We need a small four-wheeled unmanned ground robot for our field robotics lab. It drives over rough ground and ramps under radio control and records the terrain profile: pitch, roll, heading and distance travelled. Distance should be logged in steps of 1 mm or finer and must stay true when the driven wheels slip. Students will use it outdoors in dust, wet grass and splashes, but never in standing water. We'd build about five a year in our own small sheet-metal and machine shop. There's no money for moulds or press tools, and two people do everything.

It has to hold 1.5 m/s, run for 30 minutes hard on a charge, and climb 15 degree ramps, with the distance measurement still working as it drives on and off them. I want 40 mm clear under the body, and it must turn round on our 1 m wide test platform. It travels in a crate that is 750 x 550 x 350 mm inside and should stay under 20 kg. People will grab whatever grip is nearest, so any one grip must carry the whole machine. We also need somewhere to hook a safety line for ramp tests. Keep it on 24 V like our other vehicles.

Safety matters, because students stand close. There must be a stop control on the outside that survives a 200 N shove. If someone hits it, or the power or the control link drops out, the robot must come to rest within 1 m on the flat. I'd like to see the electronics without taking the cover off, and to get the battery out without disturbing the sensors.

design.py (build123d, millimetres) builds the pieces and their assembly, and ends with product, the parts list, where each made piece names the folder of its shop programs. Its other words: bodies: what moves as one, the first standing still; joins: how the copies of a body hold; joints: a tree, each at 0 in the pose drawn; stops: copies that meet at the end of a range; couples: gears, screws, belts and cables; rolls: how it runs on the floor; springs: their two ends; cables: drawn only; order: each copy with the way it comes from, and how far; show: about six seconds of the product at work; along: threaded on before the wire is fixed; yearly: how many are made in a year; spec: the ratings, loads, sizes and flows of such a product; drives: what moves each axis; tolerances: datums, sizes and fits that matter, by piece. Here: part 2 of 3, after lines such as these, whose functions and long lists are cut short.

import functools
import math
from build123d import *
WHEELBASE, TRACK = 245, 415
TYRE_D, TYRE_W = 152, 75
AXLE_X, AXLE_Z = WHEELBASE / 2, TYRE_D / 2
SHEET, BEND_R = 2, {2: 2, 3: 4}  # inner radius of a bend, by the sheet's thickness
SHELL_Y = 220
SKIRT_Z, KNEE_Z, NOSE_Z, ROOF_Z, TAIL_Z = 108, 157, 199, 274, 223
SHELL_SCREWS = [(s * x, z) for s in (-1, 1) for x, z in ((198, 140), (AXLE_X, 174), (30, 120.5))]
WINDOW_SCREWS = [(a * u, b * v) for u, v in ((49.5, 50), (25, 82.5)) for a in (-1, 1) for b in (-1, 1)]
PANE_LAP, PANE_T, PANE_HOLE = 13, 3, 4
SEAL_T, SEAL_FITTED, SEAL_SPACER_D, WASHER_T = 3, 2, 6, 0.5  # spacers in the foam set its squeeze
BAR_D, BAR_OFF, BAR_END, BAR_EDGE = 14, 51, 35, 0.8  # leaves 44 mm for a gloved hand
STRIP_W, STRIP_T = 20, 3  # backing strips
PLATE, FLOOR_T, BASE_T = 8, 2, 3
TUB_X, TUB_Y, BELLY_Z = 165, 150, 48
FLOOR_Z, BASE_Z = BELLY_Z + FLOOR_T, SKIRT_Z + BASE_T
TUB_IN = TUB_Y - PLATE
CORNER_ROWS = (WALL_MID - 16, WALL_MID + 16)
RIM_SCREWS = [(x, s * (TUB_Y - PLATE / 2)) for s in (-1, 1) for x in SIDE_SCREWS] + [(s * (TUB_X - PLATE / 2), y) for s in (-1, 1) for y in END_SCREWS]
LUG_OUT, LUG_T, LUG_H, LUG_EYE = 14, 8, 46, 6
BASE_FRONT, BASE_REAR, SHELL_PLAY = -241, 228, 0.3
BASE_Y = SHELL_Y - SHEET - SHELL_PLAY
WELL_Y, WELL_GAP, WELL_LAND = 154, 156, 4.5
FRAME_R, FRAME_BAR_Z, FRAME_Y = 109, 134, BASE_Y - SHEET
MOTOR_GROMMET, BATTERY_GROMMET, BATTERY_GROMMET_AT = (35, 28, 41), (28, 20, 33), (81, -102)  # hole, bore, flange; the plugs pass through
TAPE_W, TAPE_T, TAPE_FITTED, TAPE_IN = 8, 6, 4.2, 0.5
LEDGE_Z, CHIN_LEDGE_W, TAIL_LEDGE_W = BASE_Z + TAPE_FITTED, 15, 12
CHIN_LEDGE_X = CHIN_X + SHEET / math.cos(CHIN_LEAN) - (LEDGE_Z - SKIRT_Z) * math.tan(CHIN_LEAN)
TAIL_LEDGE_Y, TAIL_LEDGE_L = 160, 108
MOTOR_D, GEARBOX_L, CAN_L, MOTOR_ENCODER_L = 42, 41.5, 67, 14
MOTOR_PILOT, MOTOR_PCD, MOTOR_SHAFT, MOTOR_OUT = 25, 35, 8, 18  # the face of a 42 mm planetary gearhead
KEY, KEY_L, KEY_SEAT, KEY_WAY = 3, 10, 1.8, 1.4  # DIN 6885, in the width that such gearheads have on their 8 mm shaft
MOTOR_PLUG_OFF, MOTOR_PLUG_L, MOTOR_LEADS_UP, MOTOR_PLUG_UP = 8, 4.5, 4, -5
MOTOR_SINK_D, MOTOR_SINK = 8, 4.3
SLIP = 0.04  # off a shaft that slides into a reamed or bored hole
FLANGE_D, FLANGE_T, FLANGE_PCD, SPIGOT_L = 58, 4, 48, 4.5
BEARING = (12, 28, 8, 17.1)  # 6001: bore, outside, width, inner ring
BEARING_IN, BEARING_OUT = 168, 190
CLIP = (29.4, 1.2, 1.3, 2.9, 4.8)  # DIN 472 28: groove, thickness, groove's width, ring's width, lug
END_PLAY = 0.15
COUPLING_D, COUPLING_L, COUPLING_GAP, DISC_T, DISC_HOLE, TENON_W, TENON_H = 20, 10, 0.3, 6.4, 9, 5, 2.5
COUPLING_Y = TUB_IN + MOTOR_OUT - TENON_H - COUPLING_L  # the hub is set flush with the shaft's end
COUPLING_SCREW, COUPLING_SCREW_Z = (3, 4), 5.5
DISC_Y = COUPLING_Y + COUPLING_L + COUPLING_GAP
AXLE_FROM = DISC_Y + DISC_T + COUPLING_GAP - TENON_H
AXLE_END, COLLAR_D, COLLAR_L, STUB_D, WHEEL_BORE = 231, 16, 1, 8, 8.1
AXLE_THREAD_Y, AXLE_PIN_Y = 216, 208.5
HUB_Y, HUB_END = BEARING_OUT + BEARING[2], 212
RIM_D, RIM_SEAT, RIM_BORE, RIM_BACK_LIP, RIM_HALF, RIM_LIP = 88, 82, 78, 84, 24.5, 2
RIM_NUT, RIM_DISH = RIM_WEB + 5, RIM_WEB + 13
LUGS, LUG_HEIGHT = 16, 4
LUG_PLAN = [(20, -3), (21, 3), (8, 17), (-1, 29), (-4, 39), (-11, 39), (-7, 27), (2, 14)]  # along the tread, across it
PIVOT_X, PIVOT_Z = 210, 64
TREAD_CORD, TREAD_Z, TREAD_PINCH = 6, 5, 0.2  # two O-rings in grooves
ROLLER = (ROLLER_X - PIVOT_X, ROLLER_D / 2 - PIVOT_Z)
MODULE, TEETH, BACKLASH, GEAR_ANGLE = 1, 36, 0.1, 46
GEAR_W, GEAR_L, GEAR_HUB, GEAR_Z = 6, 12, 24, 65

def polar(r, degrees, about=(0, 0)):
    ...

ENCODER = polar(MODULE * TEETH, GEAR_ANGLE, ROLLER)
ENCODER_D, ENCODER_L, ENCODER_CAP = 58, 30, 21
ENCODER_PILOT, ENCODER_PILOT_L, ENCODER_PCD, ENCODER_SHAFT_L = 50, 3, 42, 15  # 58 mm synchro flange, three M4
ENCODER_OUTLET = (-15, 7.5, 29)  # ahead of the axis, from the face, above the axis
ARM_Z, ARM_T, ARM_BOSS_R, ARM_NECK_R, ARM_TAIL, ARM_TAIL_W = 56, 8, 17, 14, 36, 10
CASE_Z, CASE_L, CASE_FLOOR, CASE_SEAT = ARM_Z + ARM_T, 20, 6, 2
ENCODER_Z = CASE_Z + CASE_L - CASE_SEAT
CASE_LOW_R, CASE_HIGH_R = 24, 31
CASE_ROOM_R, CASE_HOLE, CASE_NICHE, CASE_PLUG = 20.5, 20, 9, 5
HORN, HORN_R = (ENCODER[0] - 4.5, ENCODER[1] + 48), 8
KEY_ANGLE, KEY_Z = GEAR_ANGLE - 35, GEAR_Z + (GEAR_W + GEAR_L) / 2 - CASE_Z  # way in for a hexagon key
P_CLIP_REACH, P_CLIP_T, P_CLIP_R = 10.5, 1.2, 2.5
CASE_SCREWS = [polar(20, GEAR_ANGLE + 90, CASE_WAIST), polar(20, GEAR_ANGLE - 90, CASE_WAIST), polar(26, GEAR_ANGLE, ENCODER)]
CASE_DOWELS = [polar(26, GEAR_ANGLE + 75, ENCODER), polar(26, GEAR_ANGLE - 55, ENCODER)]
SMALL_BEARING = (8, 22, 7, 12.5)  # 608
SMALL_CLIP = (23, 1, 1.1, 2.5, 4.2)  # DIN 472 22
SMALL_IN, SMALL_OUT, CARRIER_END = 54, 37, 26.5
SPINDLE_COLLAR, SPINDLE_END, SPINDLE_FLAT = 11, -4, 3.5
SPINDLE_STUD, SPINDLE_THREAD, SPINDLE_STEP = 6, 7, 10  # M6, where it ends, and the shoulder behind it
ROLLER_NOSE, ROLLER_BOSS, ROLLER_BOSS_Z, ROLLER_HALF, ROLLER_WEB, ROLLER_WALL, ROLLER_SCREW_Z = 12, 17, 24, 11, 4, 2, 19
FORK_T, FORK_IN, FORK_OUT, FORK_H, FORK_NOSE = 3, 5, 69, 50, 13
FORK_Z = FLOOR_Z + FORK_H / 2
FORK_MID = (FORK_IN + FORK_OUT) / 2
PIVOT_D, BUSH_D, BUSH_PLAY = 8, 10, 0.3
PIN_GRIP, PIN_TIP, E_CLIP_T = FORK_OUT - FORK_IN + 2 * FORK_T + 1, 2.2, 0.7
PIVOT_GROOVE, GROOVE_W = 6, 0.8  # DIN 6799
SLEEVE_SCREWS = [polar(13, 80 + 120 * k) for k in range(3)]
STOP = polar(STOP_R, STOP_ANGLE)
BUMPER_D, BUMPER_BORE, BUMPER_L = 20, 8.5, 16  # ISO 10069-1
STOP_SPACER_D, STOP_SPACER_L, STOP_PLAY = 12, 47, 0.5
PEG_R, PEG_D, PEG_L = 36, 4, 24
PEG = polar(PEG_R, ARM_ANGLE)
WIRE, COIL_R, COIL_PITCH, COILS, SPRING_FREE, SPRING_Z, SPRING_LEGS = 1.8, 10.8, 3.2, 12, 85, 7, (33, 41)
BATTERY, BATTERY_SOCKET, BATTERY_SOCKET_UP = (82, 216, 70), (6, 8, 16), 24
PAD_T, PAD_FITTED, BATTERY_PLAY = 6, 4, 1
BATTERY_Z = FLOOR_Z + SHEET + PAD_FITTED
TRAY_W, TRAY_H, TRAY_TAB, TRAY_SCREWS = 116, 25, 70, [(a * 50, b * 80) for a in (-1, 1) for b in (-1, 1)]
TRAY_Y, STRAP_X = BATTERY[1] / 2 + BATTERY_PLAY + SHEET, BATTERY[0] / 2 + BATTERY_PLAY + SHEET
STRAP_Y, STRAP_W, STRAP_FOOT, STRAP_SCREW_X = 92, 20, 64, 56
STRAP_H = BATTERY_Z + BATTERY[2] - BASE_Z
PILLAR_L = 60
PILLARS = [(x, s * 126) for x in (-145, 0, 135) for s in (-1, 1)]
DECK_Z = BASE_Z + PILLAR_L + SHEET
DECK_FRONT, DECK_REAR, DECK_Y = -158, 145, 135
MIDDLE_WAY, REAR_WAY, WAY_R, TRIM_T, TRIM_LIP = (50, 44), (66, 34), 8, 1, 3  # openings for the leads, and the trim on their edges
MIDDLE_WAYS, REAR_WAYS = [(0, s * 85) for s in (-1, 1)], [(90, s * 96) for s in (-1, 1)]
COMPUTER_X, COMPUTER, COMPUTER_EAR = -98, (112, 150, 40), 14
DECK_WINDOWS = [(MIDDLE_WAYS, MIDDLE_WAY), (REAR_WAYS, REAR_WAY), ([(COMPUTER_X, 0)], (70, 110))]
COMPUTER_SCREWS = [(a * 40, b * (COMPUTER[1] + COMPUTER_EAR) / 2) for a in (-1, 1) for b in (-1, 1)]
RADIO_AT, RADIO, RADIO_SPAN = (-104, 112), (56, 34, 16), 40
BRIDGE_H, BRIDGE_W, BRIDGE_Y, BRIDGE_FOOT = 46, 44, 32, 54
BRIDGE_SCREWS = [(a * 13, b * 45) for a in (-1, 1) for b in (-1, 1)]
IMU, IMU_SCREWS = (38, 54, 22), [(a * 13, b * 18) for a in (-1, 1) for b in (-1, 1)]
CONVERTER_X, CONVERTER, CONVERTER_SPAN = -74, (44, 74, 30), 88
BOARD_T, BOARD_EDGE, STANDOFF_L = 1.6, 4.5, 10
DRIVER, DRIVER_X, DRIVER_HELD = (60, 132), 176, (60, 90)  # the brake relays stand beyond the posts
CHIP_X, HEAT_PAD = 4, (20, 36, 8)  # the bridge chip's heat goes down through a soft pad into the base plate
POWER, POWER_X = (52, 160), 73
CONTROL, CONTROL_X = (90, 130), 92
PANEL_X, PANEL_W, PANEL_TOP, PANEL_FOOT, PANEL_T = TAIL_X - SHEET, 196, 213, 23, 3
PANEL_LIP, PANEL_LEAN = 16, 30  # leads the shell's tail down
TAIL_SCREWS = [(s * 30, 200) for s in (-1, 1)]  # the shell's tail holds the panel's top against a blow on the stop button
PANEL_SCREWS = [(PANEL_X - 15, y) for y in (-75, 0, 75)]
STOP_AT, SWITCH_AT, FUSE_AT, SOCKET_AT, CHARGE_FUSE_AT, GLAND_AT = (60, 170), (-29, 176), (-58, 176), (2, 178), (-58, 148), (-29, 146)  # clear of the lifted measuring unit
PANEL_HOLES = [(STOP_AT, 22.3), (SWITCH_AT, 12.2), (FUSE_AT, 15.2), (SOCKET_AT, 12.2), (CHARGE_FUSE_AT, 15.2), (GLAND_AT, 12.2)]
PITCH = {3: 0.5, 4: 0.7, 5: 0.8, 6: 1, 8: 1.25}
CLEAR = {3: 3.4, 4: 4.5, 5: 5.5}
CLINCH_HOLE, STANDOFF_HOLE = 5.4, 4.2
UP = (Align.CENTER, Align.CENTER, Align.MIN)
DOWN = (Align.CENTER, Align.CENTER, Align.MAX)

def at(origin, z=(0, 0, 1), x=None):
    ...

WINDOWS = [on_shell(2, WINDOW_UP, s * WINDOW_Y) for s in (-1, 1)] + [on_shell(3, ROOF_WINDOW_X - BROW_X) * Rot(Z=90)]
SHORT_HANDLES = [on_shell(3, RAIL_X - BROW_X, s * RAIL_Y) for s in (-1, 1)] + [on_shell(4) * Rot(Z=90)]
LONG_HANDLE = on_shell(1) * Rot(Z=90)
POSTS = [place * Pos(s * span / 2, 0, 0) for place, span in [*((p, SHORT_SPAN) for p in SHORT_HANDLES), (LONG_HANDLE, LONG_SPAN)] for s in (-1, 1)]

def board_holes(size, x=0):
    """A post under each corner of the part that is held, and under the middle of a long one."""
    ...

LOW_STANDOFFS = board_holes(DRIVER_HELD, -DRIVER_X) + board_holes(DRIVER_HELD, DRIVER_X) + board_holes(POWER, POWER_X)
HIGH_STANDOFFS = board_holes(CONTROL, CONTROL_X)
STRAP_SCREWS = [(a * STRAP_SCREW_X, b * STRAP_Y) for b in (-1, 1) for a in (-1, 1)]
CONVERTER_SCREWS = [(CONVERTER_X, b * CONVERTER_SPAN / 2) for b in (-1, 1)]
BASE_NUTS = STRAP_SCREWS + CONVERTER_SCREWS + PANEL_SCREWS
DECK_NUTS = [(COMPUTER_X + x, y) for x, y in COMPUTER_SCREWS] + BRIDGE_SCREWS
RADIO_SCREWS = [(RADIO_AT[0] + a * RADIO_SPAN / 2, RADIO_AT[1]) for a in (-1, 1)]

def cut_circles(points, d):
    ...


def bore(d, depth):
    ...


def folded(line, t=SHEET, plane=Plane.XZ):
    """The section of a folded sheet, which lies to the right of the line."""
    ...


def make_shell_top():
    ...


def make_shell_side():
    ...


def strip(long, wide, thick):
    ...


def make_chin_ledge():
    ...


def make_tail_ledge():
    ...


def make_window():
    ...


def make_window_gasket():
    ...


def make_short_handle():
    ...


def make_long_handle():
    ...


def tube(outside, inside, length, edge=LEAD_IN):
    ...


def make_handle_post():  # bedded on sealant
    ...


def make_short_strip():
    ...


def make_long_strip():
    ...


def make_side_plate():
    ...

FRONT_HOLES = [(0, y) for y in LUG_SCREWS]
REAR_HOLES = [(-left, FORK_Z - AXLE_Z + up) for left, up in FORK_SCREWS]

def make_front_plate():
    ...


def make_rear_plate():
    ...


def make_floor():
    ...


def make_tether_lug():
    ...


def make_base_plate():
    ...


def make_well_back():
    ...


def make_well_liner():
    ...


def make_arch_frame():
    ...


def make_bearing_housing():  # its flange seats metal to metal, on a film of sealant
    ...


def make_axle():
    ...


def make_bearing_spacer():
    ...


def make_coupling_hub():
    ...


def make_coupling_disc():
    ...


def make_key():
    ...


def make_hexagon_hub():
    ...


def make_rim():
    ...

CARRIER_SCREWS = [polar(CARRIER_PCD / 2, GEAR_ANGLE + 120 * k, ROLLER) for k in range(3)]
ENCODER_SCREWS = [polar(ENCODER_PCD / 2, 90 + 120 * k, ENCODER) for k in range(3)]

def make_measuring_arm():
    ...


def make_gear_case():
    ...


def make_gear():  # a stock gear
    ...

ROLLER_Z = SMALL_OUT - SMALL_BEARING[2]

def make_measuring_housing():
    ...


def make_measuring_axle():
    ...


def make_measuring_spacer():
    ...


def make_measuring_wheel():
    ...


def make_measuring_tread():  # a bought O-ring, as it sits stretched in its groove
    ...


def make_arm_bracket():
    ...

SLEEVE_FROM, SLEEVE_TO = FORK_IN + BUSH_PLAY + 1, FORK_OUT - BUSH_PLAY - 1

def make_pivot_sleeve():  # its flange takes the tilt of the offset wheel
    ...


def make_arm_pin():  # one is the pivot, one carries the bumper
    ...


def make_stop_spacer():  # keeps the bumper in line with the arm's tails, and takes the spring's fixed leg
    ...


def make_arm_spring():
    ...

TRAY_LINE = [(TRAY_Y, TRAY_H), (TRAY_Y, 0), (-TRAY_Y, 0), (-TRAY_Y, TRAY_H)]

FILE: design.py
STRAP_LINE = [(STRAP_FOOT, 0), (STRAP_X - SHEET, 0), (STRAP_X - SHEET, STRAP_H), (SHEET - STRAP_X, STRAP_H), (SHEET - STRAP_X, 0), (-STRAP_FOOT, 0)]
BRIDGE_LINE = [(BRIDGE_FOOT, 0), (BRIDGE_Y - SHEET, 0), (BRIDGE_Y - SHEET, BRIDGE_H - SHEET), (SHEET - BRIDGE_Y, BRIDGE_H - SHEET), (SHEET - BRIDGE_Y, 0), (-BRIDGE_FOOT, 0)]
PANEL_LINE = [polar(PANEL_LIP, 90 + PANEL_LEAN, (0, PANEL_TOP - BASE_Z)), (0, PANEL_TOP - BASE_Z), (0, 0), (-PANEL_FOOT, 0)]


def make_battery_tray():
    with BuildPart() as tray:
        extrude(folded(TRAY_LINE), amount=TRAY_TAB / 2, both=True)
        with BuildSketch():
            RectangleRounded(2 * TRAY_Y - 20, TRAY_W, 5)
        extrude(amount=SHEET)
        with Locations(*[(y, x, SHEET) for x, y in TRAY_SCREWS]):
            bore(CLINCH_HOLE, SHEET)
    return tray.part


def make_battery_pad():
    with BuildPart() as pad:
        with BuildSketch():
            RectangleRounded(BATTERY[0] - 6, BATTERY[1] - 24, 4)
        extrude(amount=PAD_T)
    return pad.part


def make_battery_strap():
    with BuildPart() as strap:
        extrude(folded(STRAP_LINE), amount=STRAP_W / 2, both=True)
        with Locations((-STRAP_SCREW_X, 0, SHEET), (STRAP_SCREW_X, 0, SHEET)):
            bore(CLEAR[5], SHEET)
    return strap.part


def make_deck():
    with BuildPart() as deck:
        with BuildSketch():
            with Locations(((DECK_FRONT + DECK_REAR) / 2, 0)):
                RectangleRounded(DECK_REAR - DECK_FRONT, 2 * DECK_Y, 8)
            for places, size in DECK_WINDOWS:
                with Locations(*places):
                    RectangleRounded(*size, WAY_R, mode=Mode.SUBTRACT)
            cut_circles(PILLARS, CLEAR[4])
            cut_circles(RADIO_SCREWS, CLEAR[3])
            cut_circles(DECK_NUTS, CLINCH_HOLE)
            cut_circles(HIGH_STANDOFFS, STANDOFF_HOLE)
        extrude(amount=SHEET)
    return deck.part


def make_sensor_bridge():
    with BuildPart() as bridge:
        extrude(folded(BRIDGE_LINE), amount=BRIDGE_W / 2, both=True)
        with Locations(*[(y, x, SHEET) for x, y in BRIDGE_SCREWS]):
            bore(CLEAR[5], SHEET)
        with Locations(*[(y, x, BRIDGE_H) for x, y in IMU_SCREWS]):
            bore(CLEAR[3], SHEET)
    return bridge.part


def make_switch_panel():
    with BuildPart() as panel:
        extrude(folded(PANEL_LINE, PANEL_T), amount=PANEL_W / 2, both=True)
        with Locations(*[(x - PANEL_X, y, PANEL_T) for x, y in PANEL_SCREWS]):
            bore(CLEAR[4], PANEL_T)
        for (y, z), d in PANEL_HOLES + [(place, CLINCH_HOLE) for place in TAIL_SCREWS]:
            with Locations(at((0, y, z - BASE_Z), (1, 0, 0))):
                bore(d, PANEL_T)
    return panel.part


def bare_board(size, held=None):
    with BuildPart() as board:
        with BuildSketch():
            RectangleRounded(*size, 2)
            cut_circles(board_holes(held or size), 3.2)
        extrude(amount=BOARD_T)
    return board.part


def make_driver_board():
    return bare_board(DRIVER, DRIVER_HELD)


def make_power_board():
    return bare_board(POWER)


def make_controller_board():
    return bare_board(CONTROL)


# ======== Bought: tyres
def tyre_section(*steps):
    """A section that is the same on both sides: from the bead, a point draws a line and two points an arc, up to the crown."""
    with BuildSketch(Plane.XZ) as section:
        with BuildLine():
            here = start = steps[0][0]
            for step in steps[1:]:
                (Line if len(step) == 1 else ThreePointArc)(here, *step)
                here = step[-1]
            mirror(about=Plane.XZ)
            Line(start, (start[0], -start[1]))
        make_face()
    return section.sketch


BEAD, CROWN, WALL_Z = (RIM_SEAT / 2, RIM_HALF - RIM_LIP), TYRE_D / 2 - LUG_HEIGHT, TYRE_W / 2
TYRE_OUTSIDE = [[BEAD], [(RIM_D / 2 + 0.5, BEAD[1])], [(51, 31), (59.5, WALL_Z)], [(62, WALL_Z)], [(67, 32), (CROWN - 2, 23)], [(CROWN - 0.5, 11.5), (CROWN, 0)]]
TYRE_INSIDE = [[(BEAD[0], 18)], [(RIM_D / 2 + 2, 18)], [(53, 28), (60, 33.5)], [(64.5, 29.5), (CROWN - 5, 22)], [(CROWN - 3.5, 11), (CROWN - 3, 0)]]
LUG_TOPS = [[(56, 0.1)], [(62, WALL_Z - 0.5)], [(68, WALL_Z - 1)], [(72, 31), (TYRE_D / 2 - 1.5, 21)], [(TYRE_D / 2 - 0.4, 10.5), (TYRE_D / 2, 0)]]


def make_tyre():
    with BuildPart() as lugs:
        for side in (1, -1):  # the two halves of each chevron are staggered by half a pitch
            for k in range(LUGS):
                with BuildSketch(Plane.YZ.rotated((0, 0, 360 * (k + (1 - side) / 4) / LUGS)).offset(55)):
                    Polygon(*[(along, side * across) for along, across in LUG_PLAN][::side], align=None)
        extrude(amount=25)
        revolve(tyre_section(*LUG_TOPS), Axis.Z, mode=Mode.INTERSECT)
    with BuildPart() as tyre:
        revolve(tyre_section(*TYRE_OUTSIDE), Axis.Z)
        add(lugs.part)
        revolve(tyre_section(*TYRE_INSIDE), Axis.Z, mode=Mode.SUBTRACT)
    return tyre.part


def make_tyre_insert():
    with BuildPart() as foam:
        revolve(tyre_section(*TYRE_INSIDE), Axis.Z)
    return foam.part


# ======== Bought: gear motor with its encoder; the gearhead's face lies on z = 0
MOTOR_BACK = GEARBOX_L + CAN_L + MOTOR_ENCODER_L
MOTOR_TAPS = [polar(MOTOR_PCD / 2, 90 * k) for k in range(4)]


def make_gearhead():
    with BuildPart() as box:
        Cylinder(MOTOR_D / 2, GEARBOX_L, align=DOWN)
        chamfer(box.edges().filter_by(GeomType.CIRCLE), 0.4)
        with BuildSketch(Plane.XY.offset(-9), Plane.XY.offset(2 - GEARBOX_L)):
            Circle(MOTOR_D / 2)
            Circle(MOTOR_D / 2 - 0.4, mode=Mode.SUBTRACT)
        extrude(amount=0.5, mode=Mode.SUBTRACT)  # joints of cover, ring gear and motor flange
        Cylinder((MOTOR_PILOT - SLIP) / 2, 2.5, align=UP)
        with Locations(*MOTOR_TAPS):
            bore(4, 8)
        Cylinder(MOTOR_SHAFT / 2 + 0.05, 16, mode=Mode.SUBTRACT)
    return box.part


def make_motor():
    with BuildPart() as motor:
        with Locations((0, 0, -GEARBOX_L)):
            Cylinder(MOTOR_D / 2 - 0.1, CAN_L, align=DOWN)
        fillet(motor.edges().group_by(Axis.Z)[0], 1.2)
        with Locations((0, 0, -GEARBOX_L - CAN_L)):
            Cylinder(MOTOR_D / 2 - 2, MOTOR_ENCODER_L, align=DOWN)  # encoder under its cap
        with Locations((MOTOR_PLUG_OFF, MOTOR_PLUG_UP, -MOTOR_BACK)):
            Box(5, 10, MOTOR_PLUG_L, align=DOWN)  # the encoder's keyed four-way plug
        with Locations((MOTOR_PLUG_OFF, MOTOR_LEADS_UP, -MOTOR_BACK)):
            Cylinder(3.2, MOTOR_PLUG_L, align=DOWN)  # sleeve round the motor's own two leads of 0.75 mm2
    return motor.part


def make_motor_shaft():
    with BuildPart() as shaft:
        with Locations((0, 0, -8)):
            Cylinder((MOTOR_SHAFT - SLIP / 2) / 2, 8 + MOTOR_OUT, align=UP)
        chamfer(shaft.edges().group_by(Axis.Z)[-1], 0.4)
        with Locations((MOTOR_SHAFT / 2 - KEY_SEAT, 0, COUPLING_Y - TUB_IN)):
            Box(KEY, KEY, KEY_L, align=(Align.MIN, Align.CENTER, Align.MIN), mode=Mode.SUBTRACT)
    return shaft.part


# ======== Bought: the measuring encoder; its face lies on z = 0 and its body rises from there
def make_encoder():
    with BuildPart() as body:
        Cylinder((ENCODER_PILOT - SLIP) / 2, ENCODER_PILOT_L, align=UP)
        with Locations((0, 0, ENCODER_PILOT_L)):
            Cylinder(ENCODER_D / 2, ENCODER_L - 4 - ENCODER_PILOT_L, align=UP)
        with Locations(at((ENCODER_OUTLET[0], ENCODER_OUTLET[2], ENCODER_OUTLET[1]), (0, 1, 0))):
            Cylinder(4, 12, align=DOWN)  # the lead's outlet
        with Locations(*[at((*polar(ENCODER_PCD / 2, 90 + 120 * k), 0), (0, 0, -1)) for k in range(3)]):
            bore(4, 8)
        Cylinder(MOTOR_SHAFT / 2 + 0.05, 16, mode=Mode.SUBTRACT)
    return body.part


def make_encoder_cover():
    with BuildPart() as cover:
        Cylinder(ENCODER_D / 2, 4, align=UP)
        fillet(cover.edges().group_by(Axis.Z)[-1], 1.5)
        with Locations((0, 0, 4)):
            bore(ENCODER_CAP, 1)
    return cover.part


def make_encoder_cap():
    with BuildPart() as cap:
        Cylinder(ENCODER_CAP / 2, 1.5, align=UP)
        chamfer(cap.edges().group_by(Axis.Z)[-1], 0.4)
    return cap.part


def make_encoder_shaft():
    with BuildPart() as shaft:
        with Locations((0, 0, -8)):
            Cylinder((SMALL_BEARING[0] - SLIP / 2) / 2, 8 + ENCODER_SHAFT_L, align=UP)
        chamfer(shaft.edges().group_by(Axis.Z)[-1], 0.4)
        with Locations((SPINDLE_FLAT + 1, 0, ENCODER_SHAFT_L)):
            Box(2, SMALL_BEARING[0], 13, align=DOWN, mode=Mode.SUBTRACT)
    return shaft.part


# ======== Bought: battery and electronics
def make_battery():
    with BuildPart() as pack:
        Box(*BATTERY, align=UP)
        fillet(pack.edges(), 3)
        with Locations((BATTERY[0] / 2, BATTERY_GROMMET_AT[1], BATTERY_SOCKET_UP)):
            Box(*BATTERY_SOCKET, align=(Align.MIN, Align.CENTER, Align.CENTER))  # XT60 socket, for load and charge
    return pack.part


def make_computer():
    long, wide, high = COMPUTER
    with BuildPart() as case:
        Box(long, wide, high, align=UP)
        fillet(case.edges().filter_by(Axis.Z), 4)
        with Locations((0, 0, high)), GridLocations(0, 9, 1, 15):
            Box(long, 5, 7, align=DOWN, mode=Mode.SUBTRACT)  # cooling fins
        with BuildSketch():
            RectangleRounded(long - 12, wide + 2 * COMPUTER_EAR, 4)
            cut_circles(COMPUTER_SCREWS, CLEAR[4])
        extrude(amount=SHEET)
        with Locations((long / 2, -55, 18), (long / 2, 55, 18)):
            Box(6, 20, 10)  # supply and serial sockets
        with Locations((25, wide / 2, 22)):
            Box(14, 4, 7)  # USB socket
    return case.part


def make_radio():
    with BuildPart() as radio:
        Box(*RADIO, align=UP)
        fillet(radio.edges().filter_by(Axis.Z), 3)
        with Locations((-16, 0, RADIO[2])):
            Cylinder(3.5, 34, align=UP)  # stub aerial, under the right window
        fillet(radio.edges().group_by(Axis.Z)[-1], 2.5)
        with Locations(*[at((s * RADIO_SPAN / 2, 0, 0), (0, 0, -1)) for s in (-1, 1)]):
            bore(3, 6)
    return radio.part


def make_inertial_unit():
    with BuildPart() as unit:
        Box(*IMU, align=UP)
        fillet(unit.edges().filter_by(Axis.Z), 4)
        chamfer(unit.edges().group_by(Axis.Z)[-1], 1.5)
        with Locations(at((IMU[0] / 2, 12, 11), (1, 0, 0))):
            Cylinder(4.5, 4, align=UP)  # keyed socket
        with Locations(*[at((*p, 0), (0, 0, -1)) for p in IMU_SCREWS]):
            bore(3, 6)
    return unit.part


def make_converter():
    with BuildPart() as case:
        Box(*CONVERTER, align=UP)
        with Locations((0, 0, CONVERTER[2])), GridLocations(6, 0, 7, 1):
            Box(3, CONVERTER[1], 5, align=DOWN, mode=Mode.SUBTRACT)  # cooling fins
        with BuildSketch():
            RectangleRounded(20, CONVERTER_SPAN + 14, 5)
            cut_circles([(0, s * CONVERTER_SPAN / 2) for s in (-1, 1)], CLEAR[4])
        extrude(amount=SHEET)
    return case.part


# ======== Bought: panel parts; the panel's front is z = 0
def panel_nut(d, flats, high):
    with BuildPart() as nut:
        with BuildSketch(Plane.XY.offset(-PANEL_T)):
            RegularPolygon(flats / 2, 6, major_radius=False)
            Circle(d / 2, mode=Mode.SUBTRACT)
        extrude(amount=-high)
    return nut.part


def make_stop_body():
    with BuildPart() as body:
        Cylinder(14.75, 11, align=UP)
        fillet(body.edges().group_by(Axis.Z)[-1], 1.2)
        Cylinder(11, 13, align=DOWN)
        Cylinder(10, 39, align=DOWN)  # contact block
        with Locations((-5, 0, -39), (5, 0, -39)):
            Box(0.8, 4.8, 8, align=DOWN)  # tabs
        with Locations((0, 0, 11)):
            bore(18.3, 6)  # the head's stem slides here
    return body.part


def make_stop_head():
    with BuildPart() as head:
        with Locations((0, 0, 39)):
            Cylinder(20, 19, align=DOWN)
        fillet(head.edges().group_by(Axis.Z)[-1], 9.5)
        fillet(head.edges().group_by(Axis.Z)[0], 1.5)
        with Locations((0, 0, 10)):
            Cylinder(9, 12, align=UP)
    return head.part


def make_switch_body():
    with BuildPart() as body:
        with Locations((0, 0, -PANEL_T)):
            Box(18, 30, 20, align=DOWN)
            Cylinder(6, 12, align=UP)
        with Locations((0, 0, 12 - PANEL_T)):
            bore(8, 7)
        with Locations((0, -9, -20 - PANEL_T), (0, 9, -20 - PANEL_T)):
            Box(6.3, 0.8, 8, align=DOWN)  # tabs
    return body.part


def make_switch_lever():
    with BuildPart() as lever:
        Sphere(3.95)
        Cone(1.8, 2.5, 16, align=UP)
        fillet(lever.edges().group_by(Axis.Z)[-1], 2)
    return lever.part


def make_fuse_holder():
    with BuildPart() as holder:
        Cylinder(9.5, 4, align=UP)
        Cylinder(7.5, 13, align=UP)  # screw cap
        chamfer(holder.edges().group_by(Axis.Z)[-1], 1)
        Cylinder(7.5, 12, align=DOWN)
        Cylinder(6, 38, align=DOWN)
        with Locations((0, -4, -37), (0, 4, -37)):
            Box(6.3, 0.8, 9, align=DOWN)  # tabs
    return holder.part


def make_charge_socket():
    with BuildPart() as socket:
        Cylinder(7, 2, align=UP)
        Cylinder(6, 14, align=DOWN)
        with Locations((0, 0, 2)):
            bore(5.7, 11)
        with Locations((0, 0, -9)):
            Cylinder(1.25, 9, align=UP)
        with Locations((0, -2, -14), (0, 2, -14)):
            Box(3, 0.5, 5, align=DOWN)  # solder tags
    return socket.part


def make_socket_cap():
    with BuildPart() as cap:
        with Locations((0, 0, 2)):
            Cylinder(7, 2, align=UP)
            fillet(cap.edges().group_by(Axis.Z)[-1], 1)
            Cylinder(2.85, 5, align=DOWN)
            bore(2.7, 5)
    return cap.part


def make_gland():
    with BuildPart() as gland:
        with BuildSketch():
            RegularPolygon(7.5, 6, major_radius=False)
        extrude(amount=5)
        Cylinder(7.2, 21, align=UP)
        fillet(gland.edges().group_by(Axis.Z)[-1], 3)
        Cylinder(6, 9, align=DOWN)
        Hole(2.6)
    return gland.part


def grommet(hole, inside, flange):
    with BuildPart() as ring:
        with Locations((0, 0, 1), (0, 0, -BASE_T - 1)):
            Cylinder(flange / 2, 2)
        fillet(ring.edges().filter_by(GeomType.CIRCLE), 0.8)
        Cylinder(hole / 2, BASE_T, align=DOWN)
        Hole(inside / 2)
        fillet(ring.edges().filter_by(GeomType.CIRCLE).filter_by(lambda e: abs(e.radius - inside / 2) < 1e-6), 0.4)
    return ring.part


def edge_trim(long, wide):
    """A channel of rubber, pushed on all round an opening in the deck."""
    with BuildPart() as trim:
        with BuildSketch(Plane.XY.offset(TRIM_T)):
            RectangleRounded(long + 2 * TRIM_LIP, wide + 2 * TRIM_LIP, WAY_R + TRIM_LIP)
            RectangleRounded(long - 2 * TRIM_T, wide - 2 * TRIM_T, WAY_R - TRIM_T, mode=Mode.SUBTRACT)
        extrude(amount=-SHEET - 2 * TRIM_T)
        with BuildSketch():
            Rectangle(2 * long, 2 * wide)
            RectangleRounded(long, wide, WAY_R, mode=Mode.SUBTRACT)
        extrude(amount=-SHEET, mode=Mode.SUBTRACT)
    return trim.part


def make_p_clip():
    with BuildPart() as clip:
        with BuildSketch(Plane.XZ):
            with Locations((-P_CLIP_REACH, P_CLIP_R + P_CLIP_T)):
                Circle(P_CLIP_R + P_CLIP_T)
            with Locations((-P_CLIP_REACH, 0)):
                Rectangle(P_CLIP_REACH + 5, 2 * P_CLIP_T, align=Align.MIN)
            cut_circles([(-P_CLIP_REACH, P_CLIP_R + P_CLIP_T)], 2 * P_CLIP_R)
        extrude(amount=5, both=True)
        Hole(2.2)
    return clip.part


# ======== Bought: bearings and fasteners
def inner_ring(bearing):
    return tube(bearing[3], bearing[0], bearing[2])


def outer_ring(bearing):
    return tube(bearing[1], bearing[3] + 0.2, bearing[2])


def circlip(groove, t, _, wide, lug):
    r = groove / 2
    with BuildPart() as ring:
        with BuildSketch():
            Circle(r)
            with Locations((0, -0.2 * wide)):
                Circle(r - 0.8 * wide, mode=Mode.SUBTRACT)
            with Locations(polar(r - lug / 2 - 0.1, -68), polar(r - lug / 2 - 0.1, -112)):
                Circle(lug / 2 - 0.1)
                Circle(1, mode=Mode.SUBTRACT)  # for the pliers
            Rectangle(wide * 1.5, groove, align=(Align.CENTER, Align.MAX), mode=Mode.SUBTRACT)
        extrude(amount=t)
    return ring.part


def e_clip(groove, outside):
    with BuildPart() as clip:
        with BuildSketch():
            Circle(outside / 2)
            Circle(groove / 2, mode=Mode.SUBTRACT)
            Rectangle(outside, 0.85 * groove, align=(Align.MIN, Align.CENTER), mode=Mode.SUBTRACT)
        extrude(amount=E_CLIP_T)
    return clip.part


def make_bush():
    with BuildPart() as bush:
        Cylinder(BUSH_D / 2, 9, align=DOWN)
        chamfer(bush.edges().group_by(Axis.Z)[0], 0.4)
        Cylinder(7.5, 1, align=UP)
        Hole(PIVOT_D / 2)
    return bush.part


def key_socket(z, flats, depth):
    with BuildSketch(Plane.XY.offset(z - depth)) as socket:
        RegularPolygon(flats / 2, 6, major_radius=False)
    extrude(socket.sketch, amount=depth, mode=Mode.SUBTRACT)


@functools.cache
def cap_screw(d, length):
    head, flats = {3: (5.5, 2.5), 4: (7, 3), 5: (8.5, 4)}[d]
    with BuildPart() as screw:
        Cylinder(head / 2, d, align=UP)
        Cylinder(d / 2, length, align=DOWN)
        chamfer(screw.edges().group_by(Axis.Z)[0] + screw.edges().group_by(Axis.Z)[-1], 0.1 * d)
        key_socket(d, flats, 0.55 * d)
    return screw.part


@functools.cache
def button_screw(d, length):
    r, high = 0.95 * d, 0.55 * d
    with BuildPart() as screw:
        with BuildSketch(Plane.XZ):
            with BuildLine():
                Polyline((0.39 * d, high), (0, high), (0, -length), (0.39 * d, -length), (d / 2, 0.12 * d - length), (d / 2, 0), (r, 0), (r, 0.08 * d))
                RadiusArc((0.39 * d, high), (r, 0.08 * d), d)
            make_face()
        revolve(axis=Axis.Z)
        key_socket(high, {3: 2, 4: 2.5}[d], 0.35 * d)
    return screw.part


def set_screw(d, length):
    with BuildPart() as screw:
        Cylinder(d / 2, length, align=DOWN)
        chamfer(screw.edges().group_by(Axis.Z)[0], 0.12 * d)
        key_socket(0, d / 2, 0.39 * length)
    return screw.part


def lock_nut(d, flats, steel, high):
    with BuildPart() as nut:
        Cylinder(0.578 * flats, steel, align=UP)
        chamfer(nut.edges().filter_by(GeomType.CIRCLE), 0.06 * flats)
        with BuildSketch():
            RegularPolygon(flats / 2, 6, major_radius=False)
        extrude(amount=steel, mode=Mode.INTERSECT)
        with Locations((0, 0, steel)):
            Cone(0.47 * flats, 0.4 * flats, high - steel, align=UP)
        Hole(d / 2)
    return nut.part


def dowel(d, length):
    with BuildPart() as pin:
        Cylinder(d / 2, length, align=UP)
        chamfer(pin.edges().filter_by(GeomType.CIRCLE), 0.1 * d)
    return pin.part


def spring_pin(d, length):
    with BuildPart() as pin:
        Cylinder(d / 2, length, align=UP)
        chamfer(pin.edges().filter_by(GeomType.CIRCLE), 0.1 * d)
        Hole(0.3 * d)
        Box(0.12 * d, d, length, align=(Align.CENTER, Align.MAX, Align.MIN), mode=Mode.SUBTRACT)
    return pin.part


def make_clinch_nut():
    with BuildPart() as nut:
        Cylinder(3.95, 2, align=UP)
        Cylinder(CLINCH_HOLE / 2, 0.9, align=DOWN)
        Hole(2)
    return nut.part


def make_pillar():
    with BuildPart() as pillar:
        with BuildSketch():
            RegularPolygon(3.5, 6, major_radius=False, rotation=30)
        extrude(amount=PILLAR_L)
        with Locations((0, 0, 10), (0, 0, PILLAR_L)):
            bore(4, 10)
    return pillar.part


# ======== Places
CORNERS = [(-1, -1), (-1, 1), (1, -1), (1, 1)]  # front left, front right, rear left, rear right
WHEELS = ["front left wheel", "front right wheel", "rear left wheel", "rear right wheel"]
SIDES = [at((0, 0, AXLE_Z), (0, s, 0), (-s, 0, 0)) for s in (-1, 1)]
ENDS = [at((0, 0, AXLE_Z), (s, 0, 0), (0, s, 0)) for s in (-1, 1)]
HUBS = [at((e * AXLE_X, 0, AXLE_Z), (0, s, 0), (-s, 0, 0)) for e, s in CORNERS]
LEFT = at((0, 0, 0), (0, -1, 0), (1, 0, 0))  # x aft, y up, z to the left
ARM = Pos(PIVOT_X, 0, PIVOT_Z) * LEFT
PIN_ENDS = [ARM * Pos(0, 0, FORK_MID + z) for z in (PIN_GRIP / 2, -PIN_GRIP / 2 - E_CLIP_T)]
TAIL_TAPE_L = FRAME_Y - 0.7 - PANEL_W / 2
SPINDLE = ARM * Pos(*ROLLER)
SPINDLE_TURN = SPINDLE * Rot(Z=KEY_ANGLE + 180 / TEETH * 5)  # a tooth of one gear stands in a gap of the other
ENCODER_TURN = ARM * Pos(*ENCODER) * Rot(Z=KEY_ANGLE)
ENCODER_FACE = ARM * Pos(*ENCODER, ENCODER_Z)
FLIP, RADIAL = Rot(X=180), Rot(Y=90)
SWITCH_PIVOT, SWITCH_THROW = 6, 12
LOW_BOARD_Z, HIGH_BOARD_Z = SKIRT_Z + STANDOFF_L, DECK_Z - SHEET + STANDOFF_L
DRIVERS = [Pos(-DRIVER_X, 0, LOW_BOARD_Z) * Rot(Z=180), Pos(DRIVER_X, 0, LOW_BOARD_Z)]
POWER_PLACE, CONTROL_PLACE = Pos(POWER_X, 0, LOW_BOARD_Z), Pos(CONTROL_X, 0, HIGH_BOARD_Z)
PANE_UNDER = -SHEET - SEAL_FITTED - PANE_T


def on_panel(place):
    return at((PANEL_X, *place), (1, 0, 0), (0, 1, 0))


def copies(piece, places, then=Pos()):
    return [place * then * piece for place in places]


def level(points, z):
    return [Pos(x, y, z) for x, y in points]


def pattern(places, points, z=0):
    return [place * Pos(x, y, z) for place in places for x, y in points]


if __name__ == "__main__":
    clinch_nut, standoff, washer_m8, nut_m8 = make_clinch_nut(), tube(STANDOFF_HOLE, 3, STANDOFF_L, 0), tube(16, 8.4, 1.6, 0), lock_nut(8, 13, 6.8, 9.2)
    gear, bush, fuse_holder, fuse_nut = make_gear(), make_bush(), make_fuse_holder(), panel_nut(15, 19, 4)
    assembly = Compound(children=[
        Pos(0, 0, BELLY_Z) * make_floor(),  # Floor-1
        *copies(make_side_plate(), SIDES, Pos(0, 0, TUB_IN)),  # Side plate
        ENDS[0] * Pos(0, 0, TUB_X - PLATE) * make_front_plate(),  # Front plate-1
        ENDS[1] * Pos(0, 0, TUB_X - PLATE) * make_rear_plate(),  # Rear plate-1
        *copies(cap_screw(4, 16), pattern(SIDES, [(s * (TUB_X - PLATE / 2), y) for s in (-1, 1) for y in CORNER_ROWS], TUB_Y)),  # Corner screw, thread lock
        *copies(button_screw(4, 10), level(RIM_SCREWS, BELLY_Z), FLIP),  # Floor screw, thread lock
        at((-TUB_X, -LUG_T / 2, AXLE_Z), (0, 1, 0), (-1, 0, 0)) * make_tether_lug(),  # Tether lug-1
        *copies(cap_screw(4, 16), pattern(ENDS[:1], FRONT_HOLES, TUB_X - PLATE), FLIP),  # Lug screw, thread lock

        *copies(make_gearhead(), HUBS, Pos(0, 0, TUB_IN)),  # Gearhead
        *copies(make_motor(), HUBS, Pos(0, 0, TUB_IN)),  # Motor
        *copies(make_motor_shaft(), HUBS, Pos(0, 0, TUB_IN)),  # Motor shaft
        *copies(cap_screw(4, 10), pattern(HUBS, MOTOR_TAPS, TUB_Y - MOTOR_SINK)),  # Motor screw, thread lock
        *copies(make_key(), HUBS, Pos(MOTOR_SHAFT / 2 - KEY_SEAT, 0, COUPLING_Y + KEY_L / 2) * RADIAL),  # Motor key
        *copies(make_coupling_hub(), HUBS, Pos(0, 0, COUPLING_Y)),  # Coupling hub
        *copies(set_screw(*COUPLING_SCREW), HUBS, Pos(MOTOR_SHAFT / 2 - KEY_SEAT + KEY + COUPLING_SCREW[1], 0, COUPLING_Y + COUPLING_SCREW_Z) * RADIAL),  # Coupling set screw, thread lock
        *copies(make_coupling_disc(), HUBS, Pos(0, 0, DISC_Y)),  # Coupling disc
        *copies(make_bearing_housing(), HUBS, Pos(0, 0, TUB_Y)),  # Bearing housing
        *copies(cap_screw(4, 12), pattern(HUBS, [polar(FLANGE_PCD / 2, 45 + 90 * k) for k in range(4)], TUB_Y + FLANGE_T)),  # Housing screw, thread lock
        *copies(outer_ring(BEARING), [hub * Pos(0, 0, y) for hub in HUBS for y in (BEARING_IN, BEARING_OUT)]),  # Axle bearing outer ring
        *copies(inner_ring(BEARING), [hub * Pos(0, 0, y) for hub in HUBS for y in (BEARING_IN, BEARING_OUT)]),  # Axle bearing inner ring
        *copies(make_bearing_spacer(), HUBS, Pos(0, 0, BEARING_IN + BEARING[2])),  # Bearing spacer
        *copies(circlip(*CLIP), HUBS, Pos(0, 0, HUB_Y + END_PLAY)),  # Housing circlip
        *copies(make_axle(), HUBS, Pos(0, 0, AXLE_FROM)),  # Axle
        *copies(make_hexagon_hub(), HUBS, Pos(0, 0, HUB_Y)),  # Hexagon hub
        *copies(dowel(3, 16), HUBS, Pos(0, 8, AXLE_PIN_Y) * Rot(X=90)),  # Drive pin
        *copies(make_rim(), HUBS, Pos(0, 0, TRACK / 2)),  # Rim
        *copies(make_tyre(), [Pos(e * AXLE_X, s * TRACK / 2, AXLE_Z) * LEFT for e, s in CORNERS]),  # Tyre
        *copies(make_tyre_insert(), HUBS, Pos(0, 0, TRACK / 2)),  # Tyre insert
        *copies(washer_m8, HUBS, Pos(0, 0, TRACK / 2 + RIM_NUT)),  # Wheel washer
        *copies(nut_m8, HUBS, Pos(0, 0, TRACK / 2 + RIM_NUT + 1.6)),  # Wheel nut

        Pos(0, 0, FLOOR_Z) * Rot(Z=90) * make_battery_tray(),  # Battery tray-1
        *copies(clinch_nut, level(TRAY_SCREWS, FLOOR_Z + SHEET)),  # Tray nut
        *copies(button_screw(4, 8), level(TRAY_SCREWS, BELLY_Z), FLIP),  # Tray screw, thread lock
        Pos(0, 0, FLOOR_Z + SHEET) * make_battery_pad(),  # Battery pad-1
        Pos(0, 0, BATTERY_Z) * make_battery(),  # Battery-1
        *copies(make_battery_strap(), level([(0, -STRAP_Y), (0, STRAP_Y)], BASE_Z)),  # Battery strap
        *copies(button_screw(4, 8), level(STRAP_SCREWS, BASE_Z + SHEET)),  # Strap screw, thread lock

        Pos(0, 0, SKIRT_Z) * make_base_plate(),  # Base plate-1
        *copies(make_well_back(), HUBS, Pos(0, 0, WELL_Y - SHEET)),  # Well back
        *copies(make_well_liner(), HUBS, Pos(0, 0, WELL_Y)),  # Well liner
        *copies(make_arch_frame(), SIDES, Pos(0, -AXLE_Z, FRAME_Y)),  # Arch frame
        *copies(clinch_nut, pattern(SIDES, [(x, z - AXLE_Z) for x, z in SHELL_SCREWS], FRAME_Y), FLIP),  # Frame nut
        Pos(BASE_FRONT + TAPE_IN + TAPE_W / 2, 0, BASE_Z) * strip(2 * BASE_Y, TAPE_W, TAPE_T),  # Chin seal-1
        *copies(strip(TAIL_TAPE_L, TAPE_W, TAPE_T), level([(BASE_REAR - TAPE_IN - TAPE_W / 2, s * (PANEL_W + TAIL_TAPE_L) / 2) for s in (-1, 1)], BASE_Z)),  # Tail seal
        *copies(clinch_nut, level(BASE_NUTS, SKIRT_Z), FLIP),  # Base nut
        *copies(standoff, level(LOW_STANDOFFS, SKIRT_Z)),  # Base standoff
        *copies(grommet(*MOTOR_GROMMET), level([(-AXLE_X, 0), (AXLE_X, 0)], BASE_Z)),  # Grommet
        Pos(*BATTERY_GROMMET_AT, BASE_Z) * grommet(*BATTERY_GROMMET),  # Battery grommet-1
        *copies(button_screw(4, 10), level(RIM_SCREWS, BASE_Z)),  # Base screw, thread lock
        *copies(strip(HEAT_PAD[1], HEAT_PAD[0], HEAT_PAD[2]), DRIVERS, Pos(CHIP_X, 0, BASE_Z - LOW_BOARD_Z)),  # Thermal pad
        *copies(make_driver_board(), DRIVERS),  # Motor driver board
        POWER_PLACE * make_power_board(),  # Power board-1
        *copies(button_screw(3, 6), level(LOW_STANDOFFS, LOW_BOARD_Z + BOARD_T) + level(HIGH_STANDOFFS, HIGH_BOARD_Z + BOARD_T)),  # Board screw, thread lock
        Pos(CONVERTER_X, 0, BASE_Z) * make_converter(),  # Converter-1
        *copies(button_screw(4, 8), level(CONVERTER_SCREWS, BASE_Z + SHEET)),  # Converter screw, thread lock

        *copies(make_pillar(), level(PILLARS, BASE_Z)),  # Deck pillar
        *copies(button_screw(4, 10), [p * FLIP for p in level(PILLARS, SKIRT_Z)] + level(PILLARS, DECK_Z)),  # Pillar screw, thread lock
        Pos(0, 0, DECK_Z - SHEET) * make_deck(),  # Deck-1
        *copies(clinch_nut, level(DECK_NUTS, DECK_Z - SHEET), FLIP),  # Deck nut
        *copies(standoff, level(HIGH_STANDOFFS, DECK_Z - SHEET)),  # Deck standoff
        *copies(edge_trim(*MIDDLE_WAY), level(MIDDLE_WAYS, DECK_Z)),  # Middle edge trim
        *copies(edge_trim(*REAR_WAY), level(REAR_WAYS, DECK_Z)),  # Rear edge trim
        CONTROL_PLACE * make_controller_board(),  # Controller board-1
        Pos(COMPUTER_X, 0, DECK_Z) * make_computer(),  # Computer-1
        Pos(0, 0, DECK_Z) * Rot(Z=90) * make_sensor_bridge(),  # Sensor bridge-1

        *copies(button_screw(4, 8), level(DECK_NUTS, DECK_Z + SHEET)),  # Deck screw, thread lock
        Pos(0, 0, DECK_Z + BRIDGE_H) * make_inertial_unit(),  # Inertial sensor-1
        *copies(button_screw(3, 6), level(IMU_SCREWS, DECK_Z + BRIDGE_H - SHEET), FLIP),  # Sensor screw, thread lock
        Pos(*RADIO_AT, DECK_Z) * make_radio(),  # Radio-1
        *copies(button_screw(3, 6), level(RADIO_SCREWS, DECK_Z - SHEET), FLIP),  # Radio screw, thread lock

        Pos(PANEL_X, 0, BASE_Z) * make_switch_panel(),  # Switch panel-1
        *copies(clinch_nut, map(on_panel, TAIL_SCREWS), Pos(0, 0, -PANEL_T) * FLIP),  # Tail nut
        *copies(button_screw(4, 10), level(PANEL_SCREWS, BASE_Z + PANEL_T)),  # Panel screw, thread lock
        on_panel(STOP_AT) * make_stop_body(),  # Stop button body-1
        on_panel(STOP_AT) * make_stop_head(),  # Stop button head-1
        on_panel(STOP_AT) * panel_nut(22, 27, 6),  # Stop button nut-1
        on_panel(SWITCH_AT) * make_switch_body(),  # Main switch-1
        on_panel(SWITCH_AT) * Pos(0, 0, SWITCH_PIVOT) * Rot(X=-SWITCH_THROW) * make_switch_lever(),  # Main switch lever-1
        on_panel(SWITCH_AT) * Pos(0, 0, PANEL_T + 2.5) * panel_nut(12, 15, 2.5),  # Main switch nut-1
        on_panel(FUSE_AT) * fuse_holder,  # Fuse holder-1
        on_panel(FUSE_AT) * fuse_nut,  # Fuse holder nut-1
        on_panel(CHARGE_FUSE_AT) * fuse_holder,  # Charge fuse holder-1
        on_panel(CHARGE_FUSE_AT) * fuse_nut,  # Charge fuse holder nut-1
        on_panel(SOCKET_AT) * make_charge_socket(),  # Charging socket-1
        on_panel(SOCKET_AT) * panel_nut(12, 15, 2.5),  # Charging socket nut-1
        on_panel(SOCKET_AT) * make_socket_cap(),  # Charging socket cap-1
        on_panel(GLAND_AT) * make_gland(),  # Cable gland-1
        on_panel(GLAND_AT) * panel_nut(12, 18, 5),  # Cable gland nut-1

        ARM * Pos(0, FORK_Z - PIVOT_Z) * make_arm_bracket(),  # Arm bracket-1
        *copies(cap_screw(4, 10), pattern(ENDS[1:], REAR_HOLES, TUB_X + FORK_T)),  # Bracket screw, thread lock
        *copies(make_arm_pin(), pattern([ARM], [STOP, (0, 0)], FORK_MID)),  # Arm pin
        *copies(e_clip(PIVOT_GROOVE, 12), pattern(PIN_ENDS, [STOP]) + PIN_ENDS, Rot(Z=180)),  # Pin clip
        ARM * Pos(*STOP, FORK_IN + STOP_PLAY) * make_stop_spacer(),  # Stop spacer-1
        ARM * Pos(*STOP, FORK_IN + STOP_PLAY + STOP_SPACER_L) * tube(BUMPER_D, BUMPER_BORE, BUMPER_L, 0),  # Bumper-1
        ARM * Pos(0, 0, ARM_Z) * make_measuring_arm(),  # Measuring arm-1
        ARM * make_pivot_sleeve(),  # Pivot sleeve-1
        *copies(button_screw(4, 16), pattern([ARM], SLEEVE_SCREWS, CASE_Z)),  # Sleeve screw, thread lock
        *copies(bush, [ARM * Pos(0, 0, SLEEVE_TO), ARM * Pos(0, 0, SLEEVE_FROM) * FLIP]),  # Pivot bush
        ARM * Pos(0, 0, SPRING_Z) * make_arm_spring(),  # Arm spring-1
        ARM * Pos(*PEG, CASE_Z - PEG_L) * spring_pin(PEG_D, PEG_L),  # Spring peg-1
        SPINDLE * Pos(0, 0, ARM_Z) * Rot(Z=GEAR_ANGLE) * FLIP * make_measuring_housing(),  # Measuring housing-1
        *copies(cap_screw(3, 10), pattern([ARM], CARRIER_SCREWS, ARM_Z - FLANGE_T), FLIP),  # Measuring housing screw, thread lock
        *copies(outer_ring(SMALL_BEARING), [SPINDLE * Pos(0, 0, z) * FLIP for z in (SMALL_IN, SMALL_OUT)]),  # Measuring bearing outer ring
        *copies(inner_ring(SMALL_BEARING), [SPINDLE * Pos(0, 0, z) * FLIP for z in (SMALL_IN, SMALL_OUT)]),  # Measuring bearing inner ring
        SPINDLE * Pos(0, 0, SMALL_OUT) * make_measuring_spacer(),  # Measuring spacer-1
        SPINDLE * Pos(0, 0, ROLLER_Z - END_PLAY) * FLIP * circlip(*SMALL_CLIP),  # Measuring circlip-1
        SPINDLE_TURN * make_measuring_axle(),  # Measuring axle-1
        SPINDLE_TURN * make_measuring_wheel(),  # Measuring wheel-1
        *copies(make_measuring_tread(), [SPINDLE * Pos(0, 0, z) for z in (TREAD_Z, -TREAD_Z)]),  # Measuring tread
        SPINDLE_TURN * Pos(SPINDLE_FLAT + 5, 0, ROLLER_SCREW_Z) * RADIAL * set_screw(4, 5),  # Measuring set screw, thread lock-1
        SPINDLE * Pos(0, 0, ROLLER_HALF - ROLLER_WEB) * FLIP * tube(12, 6.4, 1.6, 0),  # Measuring washer-1
        SPINDLE * Pos(0, 0, ROLLER_HALF - ROLLER_WEB - 1.6) * FLIP * lock_nut(6, 10, 5.2, 7),  # Measuring nut-1
        SPINDLE_TURN * Pos(0, 0, GEAR_Z) * gear,  # Axle gear-1
        ENCODER_TURN * Pos(0, 0, GEAR_Z) * gear,  # Encoder gear-1
        *copies(set_screw(3, 8), [SPINDLE_TURN, ENCODER_TURN], Pos(SPINDLE_FLAT + 8, 0, CASE_Z + KEY_Z) * RADIAL),  # Gear set screw, thread lock
        ARM * Pos(0, 0, CASE_Z) * make_gear_case(),  # Gear case-1
        ENCODER_TURN * Pos(CASE_HIGH_R - 0.5, 0, CASE_Z + KEY_Z) * RADIAL * set_screw(CASE_PLUG, 6),  # Case plug, thread lock-1
        *copies(spring_pin(3, 10), pattern([ARM], CASE_DOWELS, CASE_Z - 6)),  # Case dowel
        *copies(cap_screw(3, 16), pattern([ARM], CASE_SCREWS, ARM_Z), FLIP),  # Case screw, thread lock
        ENCODER_FACE * make_encoder(),  # Measuring encoder-1
        ENCODER_FACE * Pos(0, 0, ENCODER_L - 4) * make_encoder_cover(),  # Encoder cover-1
        ENCODER_FACE * Pos(0, 0, ENCODER_L - 1) * make_encoder_cap(),  # Encoder cap-1
        ENCODER_TURN * Pos(0, 0, ENCODER_Z) * FLIP * make_encoder_shaft(),  # Encoder shaft-1
        *copies(button_screw(4, 10), pattern([ARM], ENCODER_SCREWS, CASE_Z + CASE_L - CASE_FLOOR), FLIP),  # Encoder screw, thread lock
        ARM * Pos(*HORN, CASE_Z + CASE_L) * make_p_clip(),  # Lead clip-1
        ARM * Pos(*HORN, CASE_Z + CASE_L + 2 * P_CLIP_T) * button_screw(4, 8),  # Lead clip screw, thread lock-1

        Pos() * make_shell_top(),  # Shell top-1
        *copies(make_shell_side(), [Pos(0, y, 0) * LEFT for y in (SHEET - SHELL_Y, SHELL_Y)]),  # Shell side
        Pos(CHIN_LEDGE_X + CHIN_LEDGE_W / 2, 0, LEDGE_Z) * make_chin_ledge(),  # Chin ledge-1
        *copies(make_tail_ledge(), level([(PANEL_X - TAIL_LEDGE_W / 2, s * TAIL_LEDGE_Y) for s in (-1, 1)], LEDGE_Z)),  # Tail ledge
        *copies(button_screw(4, 8), pattern(SIDES, [(x, z - AXLE_Z) for x, z in SHELL_SCREWS], SHELL_Y) + [on_panel(p) * Pos(0, 0, SHEET) for p in TAIL_SCREWS]),  # Shell screw, thread lock
        *copies(make_window_gasket(), WINDOWS, Pos(0, 0, -SHEET - SEAL_T)),  # Window gasket
        *copies(make_window(), WINDOWS, Pos(0, 0, PANE_UNDER)),  # Window
        *copies(tube(SEAL_SPACER_D, 3.2, SEAL_FITTED, 0), pattern(WINDOWS, WINDOW_SCREWS, -SHEET), FLIP),  # Window spacer
        *copies(tube(7, 3.2, WASHER_T, 0), pattern(WINDOWS, WINDOW_SCREWS)),  # Sealing washer
        *copies(cap_screw(3, 14), pattern(WINDOWS, WINDOW_SCREWS, WASHER_T)),  # Window screw
        *copies(tube(7, 3.2, WASHER_T, 0), pattern(WINDOWS, WINDOW_SCREWS, PANE_UNDER), FLIP),  # Window washer
        *copies(lock_nut(3, 5.5, 2.4, 4), pattern(WINDOWS, WINDOW_SCREWS, PANE_UNDER - WASHER_T), FLIP),  # Window nut
        *copies(make_short_handle(), SHORT_HANDLES, Pos(0, 0, BAR_OFF) * FLIP),  # Short handle
        LONG_HANDLE * Pos(0, 0, BAR_OFF) * FLIP * make_long_handle(),  # Long handle-1
        *copies(make_handle_post(), POSTS),  # Handle post
        *copies(make_short_strip(), SHORT_HANDLES, Pos(0, 0, -SHEET - STRIP_T)),  # Short strip
        LONG_HANDLE * Pos(0, 0, -SHEET - STRIP_T) * make_long_strip(),  # Long strip-1
        *copies(tube(10, 5.3, 1, 0), POSTS, Pos(0, 0, -SHEET - STRIP_T) * FLIP),  # Handle washer
        *copies(cap_screw(5, 60), POSTS, Pos(0, 0, -SHEET - STRIP_T - 1) * FLIP),  # Handle screw, thread lock
    ])


# ======== Product
def made(folder, material, finish, **more):
    return {"folder": folder, "material": material, "finish": finish, **more}


def unit(name, material, finish, grams, threads=None, **more):
    return {"bought": name, "material": material, "finish": finish, "grams": grams, **({"threads": threads} if threads else {}), **more}


def standard(name, finish="stainless steel"):
    return {"bought": name, "finish": finish}


def thread(male, d, pitch, start, end, xy=(0, 0)):
    return {"male": male, "d": d, "pitch": pitch, "from": [*xy, start], "to": [*xy, end]}


def named(piece, *numbers):
    """Copies by number; a single range runs from its first to its last."""
    return [f"{piece}-{n}" for k in numbers for n in (k if isinstance(k, range) else [k])]


def every(piece, count):
    return named(piece, range(1, count + 1))


def share(piece, k, each):
    """The copies that belong to station k, counted from 1."""
    return named(piece, range((k - 1) * each + 1, k * each + 1))


def point(place, x=0, y=0, z=0):
    return [round(v, 3) for v in (place * Pos(x, y, z)).position]


def way(place, x=0, y=0, z=1):
    return [round(v, 5) for v in (place * Pos(x, y, z)).position - place.position]


SHEET_AL, BAR_AL, STAINLESS = "aluminium 5052-H32", "aluminium 6061-T6", "stainless steel 304"
SHAFT_STEEL = "stainless steel 420"  # bar bought quenched and tempered, 1.4021 +QT800, which the grade's name can't say
FOAM = "foam"  # closed-cell EPDM, which the grade's name can't say
RED, WHITE, BLACK, BARE = "#d80c0c paint", "#f0f0f2 paint", "black paint", "aluminium"
ANODISED = "#19191b anodised"
GEAR_MOTOR = "planetary gear motor 42 mm, 24 V, 50 W, 27:1, 250 rpm, 1.5 N m, keyed shaft 8, with flying leads, encoder 500 pulses and suppression capacitors"
COUPLING = "Oldham coupling 20, steel hub with bore 8 and keyway, greased bronze disc, 7 N m, offset to 0.5"
GEAR = "spur gear, module 1, 36 teeth, 6 wide, bore 8, hub tapped M3"
TAPE = "self-adhesive semi-closed-cell EPDM foam tape 8 x 6, 4 kPa at half its height"
TYRE = "model monster-truck tyre 152 x 75, chevron tread, with firm foam insert"
ROTARY_ENCODER = "incremental rotary encoder 58 mm, synchro flange, shaft 8, 1000 pulses, 5 V, open collector, IP65"
STOP_BUTTON = "one-piece emergency stop switch for a 22 mm hole, latching mushroom head 40, one NC contact, 24 V 3 A"
MAIN_SWITCH = "toggle switch M12, on-off, SPST, 30 A 28 V DC"
FUSE_HOLDER = "panel fuse holder 6.3 x 32 with fuse 25 A 32 V"
CHARGE_FUSE_HOLDER = "panel fuse holder 6.3 x 32 with fuse 5 A 32 V"
CHARGE_SOCKET = "DC barrel socket, panel 5.5 x 2.5, M12, 30 V 5 A, with rubber cap"
GLAND = "nylon cable gland M12 x 1.5 with locknut, tightened on a 5 mm lead"
GEAR_THREAD = [{"male": False, "d": 3, "pitch": PITCH[3], "from": [GEAR_HUB / 2, 0, (GEAR_W + GEAR_L) / 2], "to": [SMALL_BEARING[0] / 2, 0, (GEAR_W + GEAR_L) / 2]}]

PIECES = {
    "Shell top": made("shell_top", SHEET_AL, RED),
    "Shell side": made("shell_side", SHEET_AL, RED),
    "Chin ledge": made("chin_ledge", SHEET_AL, RED),
    "Tail ledge": made("tail_ledge", SHEET_AL, RED),
    "Window": made("window", "PC", "#6e7c75 plastic"),  # tinted and see-through, which the finish can't say
    "Window gasket": made("window_gasket", FOAM, "black foam"),
    "Short handle": made("short_handle", BAR_AL, WHITE),
    "Long handle": made("long_handle", BAR_AL, WHITE),
    "Handle post": made("handle_post", BAR_AL, WHITE),
    "Short strip": made("short_strip", SHEET_AL, BARE),
    "Long strip": made("long_strip", SHEET_AL, BARE),
    "Floor": made("floor", SHEET_AL, ANODISED),
    "Side plate": made("side_plate", BAR_AL, ANODISED),
    "Front plate": made("front_plate", BAR_AL, ANODISED),
    "Rear plate": made("rear_plate", BAR_AL, ANODISED),
    "Tether lug": made("tether_lug", BAR_AL, BARE),
    "Base plate": made("base_plate", SHEET_AL, BLACK),
    "Well back": made("well_back", SHEET_AL, BLACK),
    "Well liner": made("well_liner", SHEET_AL, BLACK),
    "Arch frame": made("arch_frame", SHEET_AL, BLACK),
    "Bearing housing": made("bearing_housing", BAR_AL, ANODISED),
    "Axle": made("axle", SHAFT_STEEL, "stainless steel", threads=[thread(True, 8, 1.25, AXLE_END - AXLE_FROM, AXLE_THREAD_Y - AXLE_FROM)]),
    "Bearing spacer": made("bearing_spacer", STAINLESS, "stainless steel"),
    "Battery tray": made("battery_tray", SHEET_AL, BARE),
    "Battery pad": made("battery_pad", FOAM, "dark grey foam"),
    "Battery strap": made("battery_strap", SHEET_AL, BARE),
    "Deck": made("deck", SHEET_AL, BARE),
    "Sensor bridge": made("sensor_bridge", SHEET_AL, BARE),
    "Switch panel": made("switch_panel", SHEET_AL, ANODISED),
    "Motor driver board": made("driver_board", "FR4", "green"),
    "Power board": made("power_board", "FR4", "green"),
    "Controller board": made("controller_board", "FR4", "green"),
    "Arm bracket": made("arm_bracket", SHEET_AL, ANODISED),
    "Arm pin": made("arm_pin", SHAFT_STEEL, "stainless steel"),
    "Stop spacer": made("stop_spacer", BAR_AL, ANODISED),
    "Measuring arm": made("measuring_arm", BAR_AL, ANODISED),
    "Pivot sleeve": made("pivot_sleeve", BAR_AL, ANODISED),
    "Arm spring": made("arm_spring", "stainless spring steel 301", "stainless steel", flexible=True),
    "Measuring housing": made("measuring_housing", BAR_AL, ANODISED),
    "Measuring spacer": made("measuring_spacer", STAINLESS, "stainless steel"),
    "Measuring axle": made("measuring_axle", SHAFT_STEEL, "stainless steel", threads=[thread(True, SPINDLE_STUD, 1, SPINDLE_END, SPINDLE_THREAD)]),
    "Measuring wheel": made("measuring_wheel", BAR_AL, ANODISED),
    "Gear case": made("gear_case", BAR_AL, ANODISED),

    "Gearhead": unit(GEAR_MOTOR, "steel and zinc", "steel", 290, [thread(False, 4, 0.7, 0, -8, p) for p in MOTOR_TAPS]),
    "Motor": unit(GEAR_MOTOR, "zinc steel", "grey zinc steel", 352),
    "Motor shaft": unit(GEAR_MOTOR, "steel C45", "steel", 12),
    "Motor key": unit("square-ended parallel key DIN6885 B 3 x 3 x 10, steel C45", "steel C45", "bright steel", 0.71),
    "Coupling hub": unit(COUPLING, "stainless steel", "stainless steel", 20, [{"male": False, "d": 3, "pitch": PITCH[3], "from": [COUPLING_D / 2, 0, COUPLING_SCREW_Z], "to": [MOTOR_SHAFT / 2 + KEY_WAY, 0, COUPLING_SCREW_Z]}]),
    "Coupling disc": unit(COUPLING, "bronze", "bronze", 10),
    "Hexagon hub": unit("model wheel hexagon 17 mm, 14 long, for an 8 mm axle with a 3 mm pin", "aluminium 7075-T6", BARE, 6),
    "Rim": unit("model monster-truck wheel 88 x 49, five spokes, 17 mm hexagon, chrome-plated", "ABS", "chrome", 42),
    "Tyre": unit(TYRE, "rubber", "#4a5250 rubber", 190),
    "Tyre insert": unit(TYRE, "foam", "grey foam", 40),
    "Measuring encoder": unit(ROTARY_ENCODER, "aluminium", BARE, 160, [thread(False, 4, 0.7, 0, 8, polar(ENCODER_PCD / 2, 90 + 120 * k)) for k in range(3)]),
    "Encoder cover": unit(ROTARY_ENCODER, "PA6", "black plastic", 12),
    "Encoder cap": unit(ROTARY_ENCODER, "aluminium", BARE, 1.5),
    "Encoder shaft": unit(ROTARY_ENCODER, "stainless steel", "stainless steel", 10),
    "Axle gear": unit(f"aluminium {GEAR}", "aluminium", BARE, 22, GEAR_THREAD),
    "Encoder gear": unit(f"acetal {GEAR}", "acetal (POM)", "white plastic", 11, GEAR_THREAD),
    "Measuring tread": unit("polyurethane O-ring 88 x 6, 70 Shore A, as tyre of a measuring wheel", "TPU", "black rubber", 10),
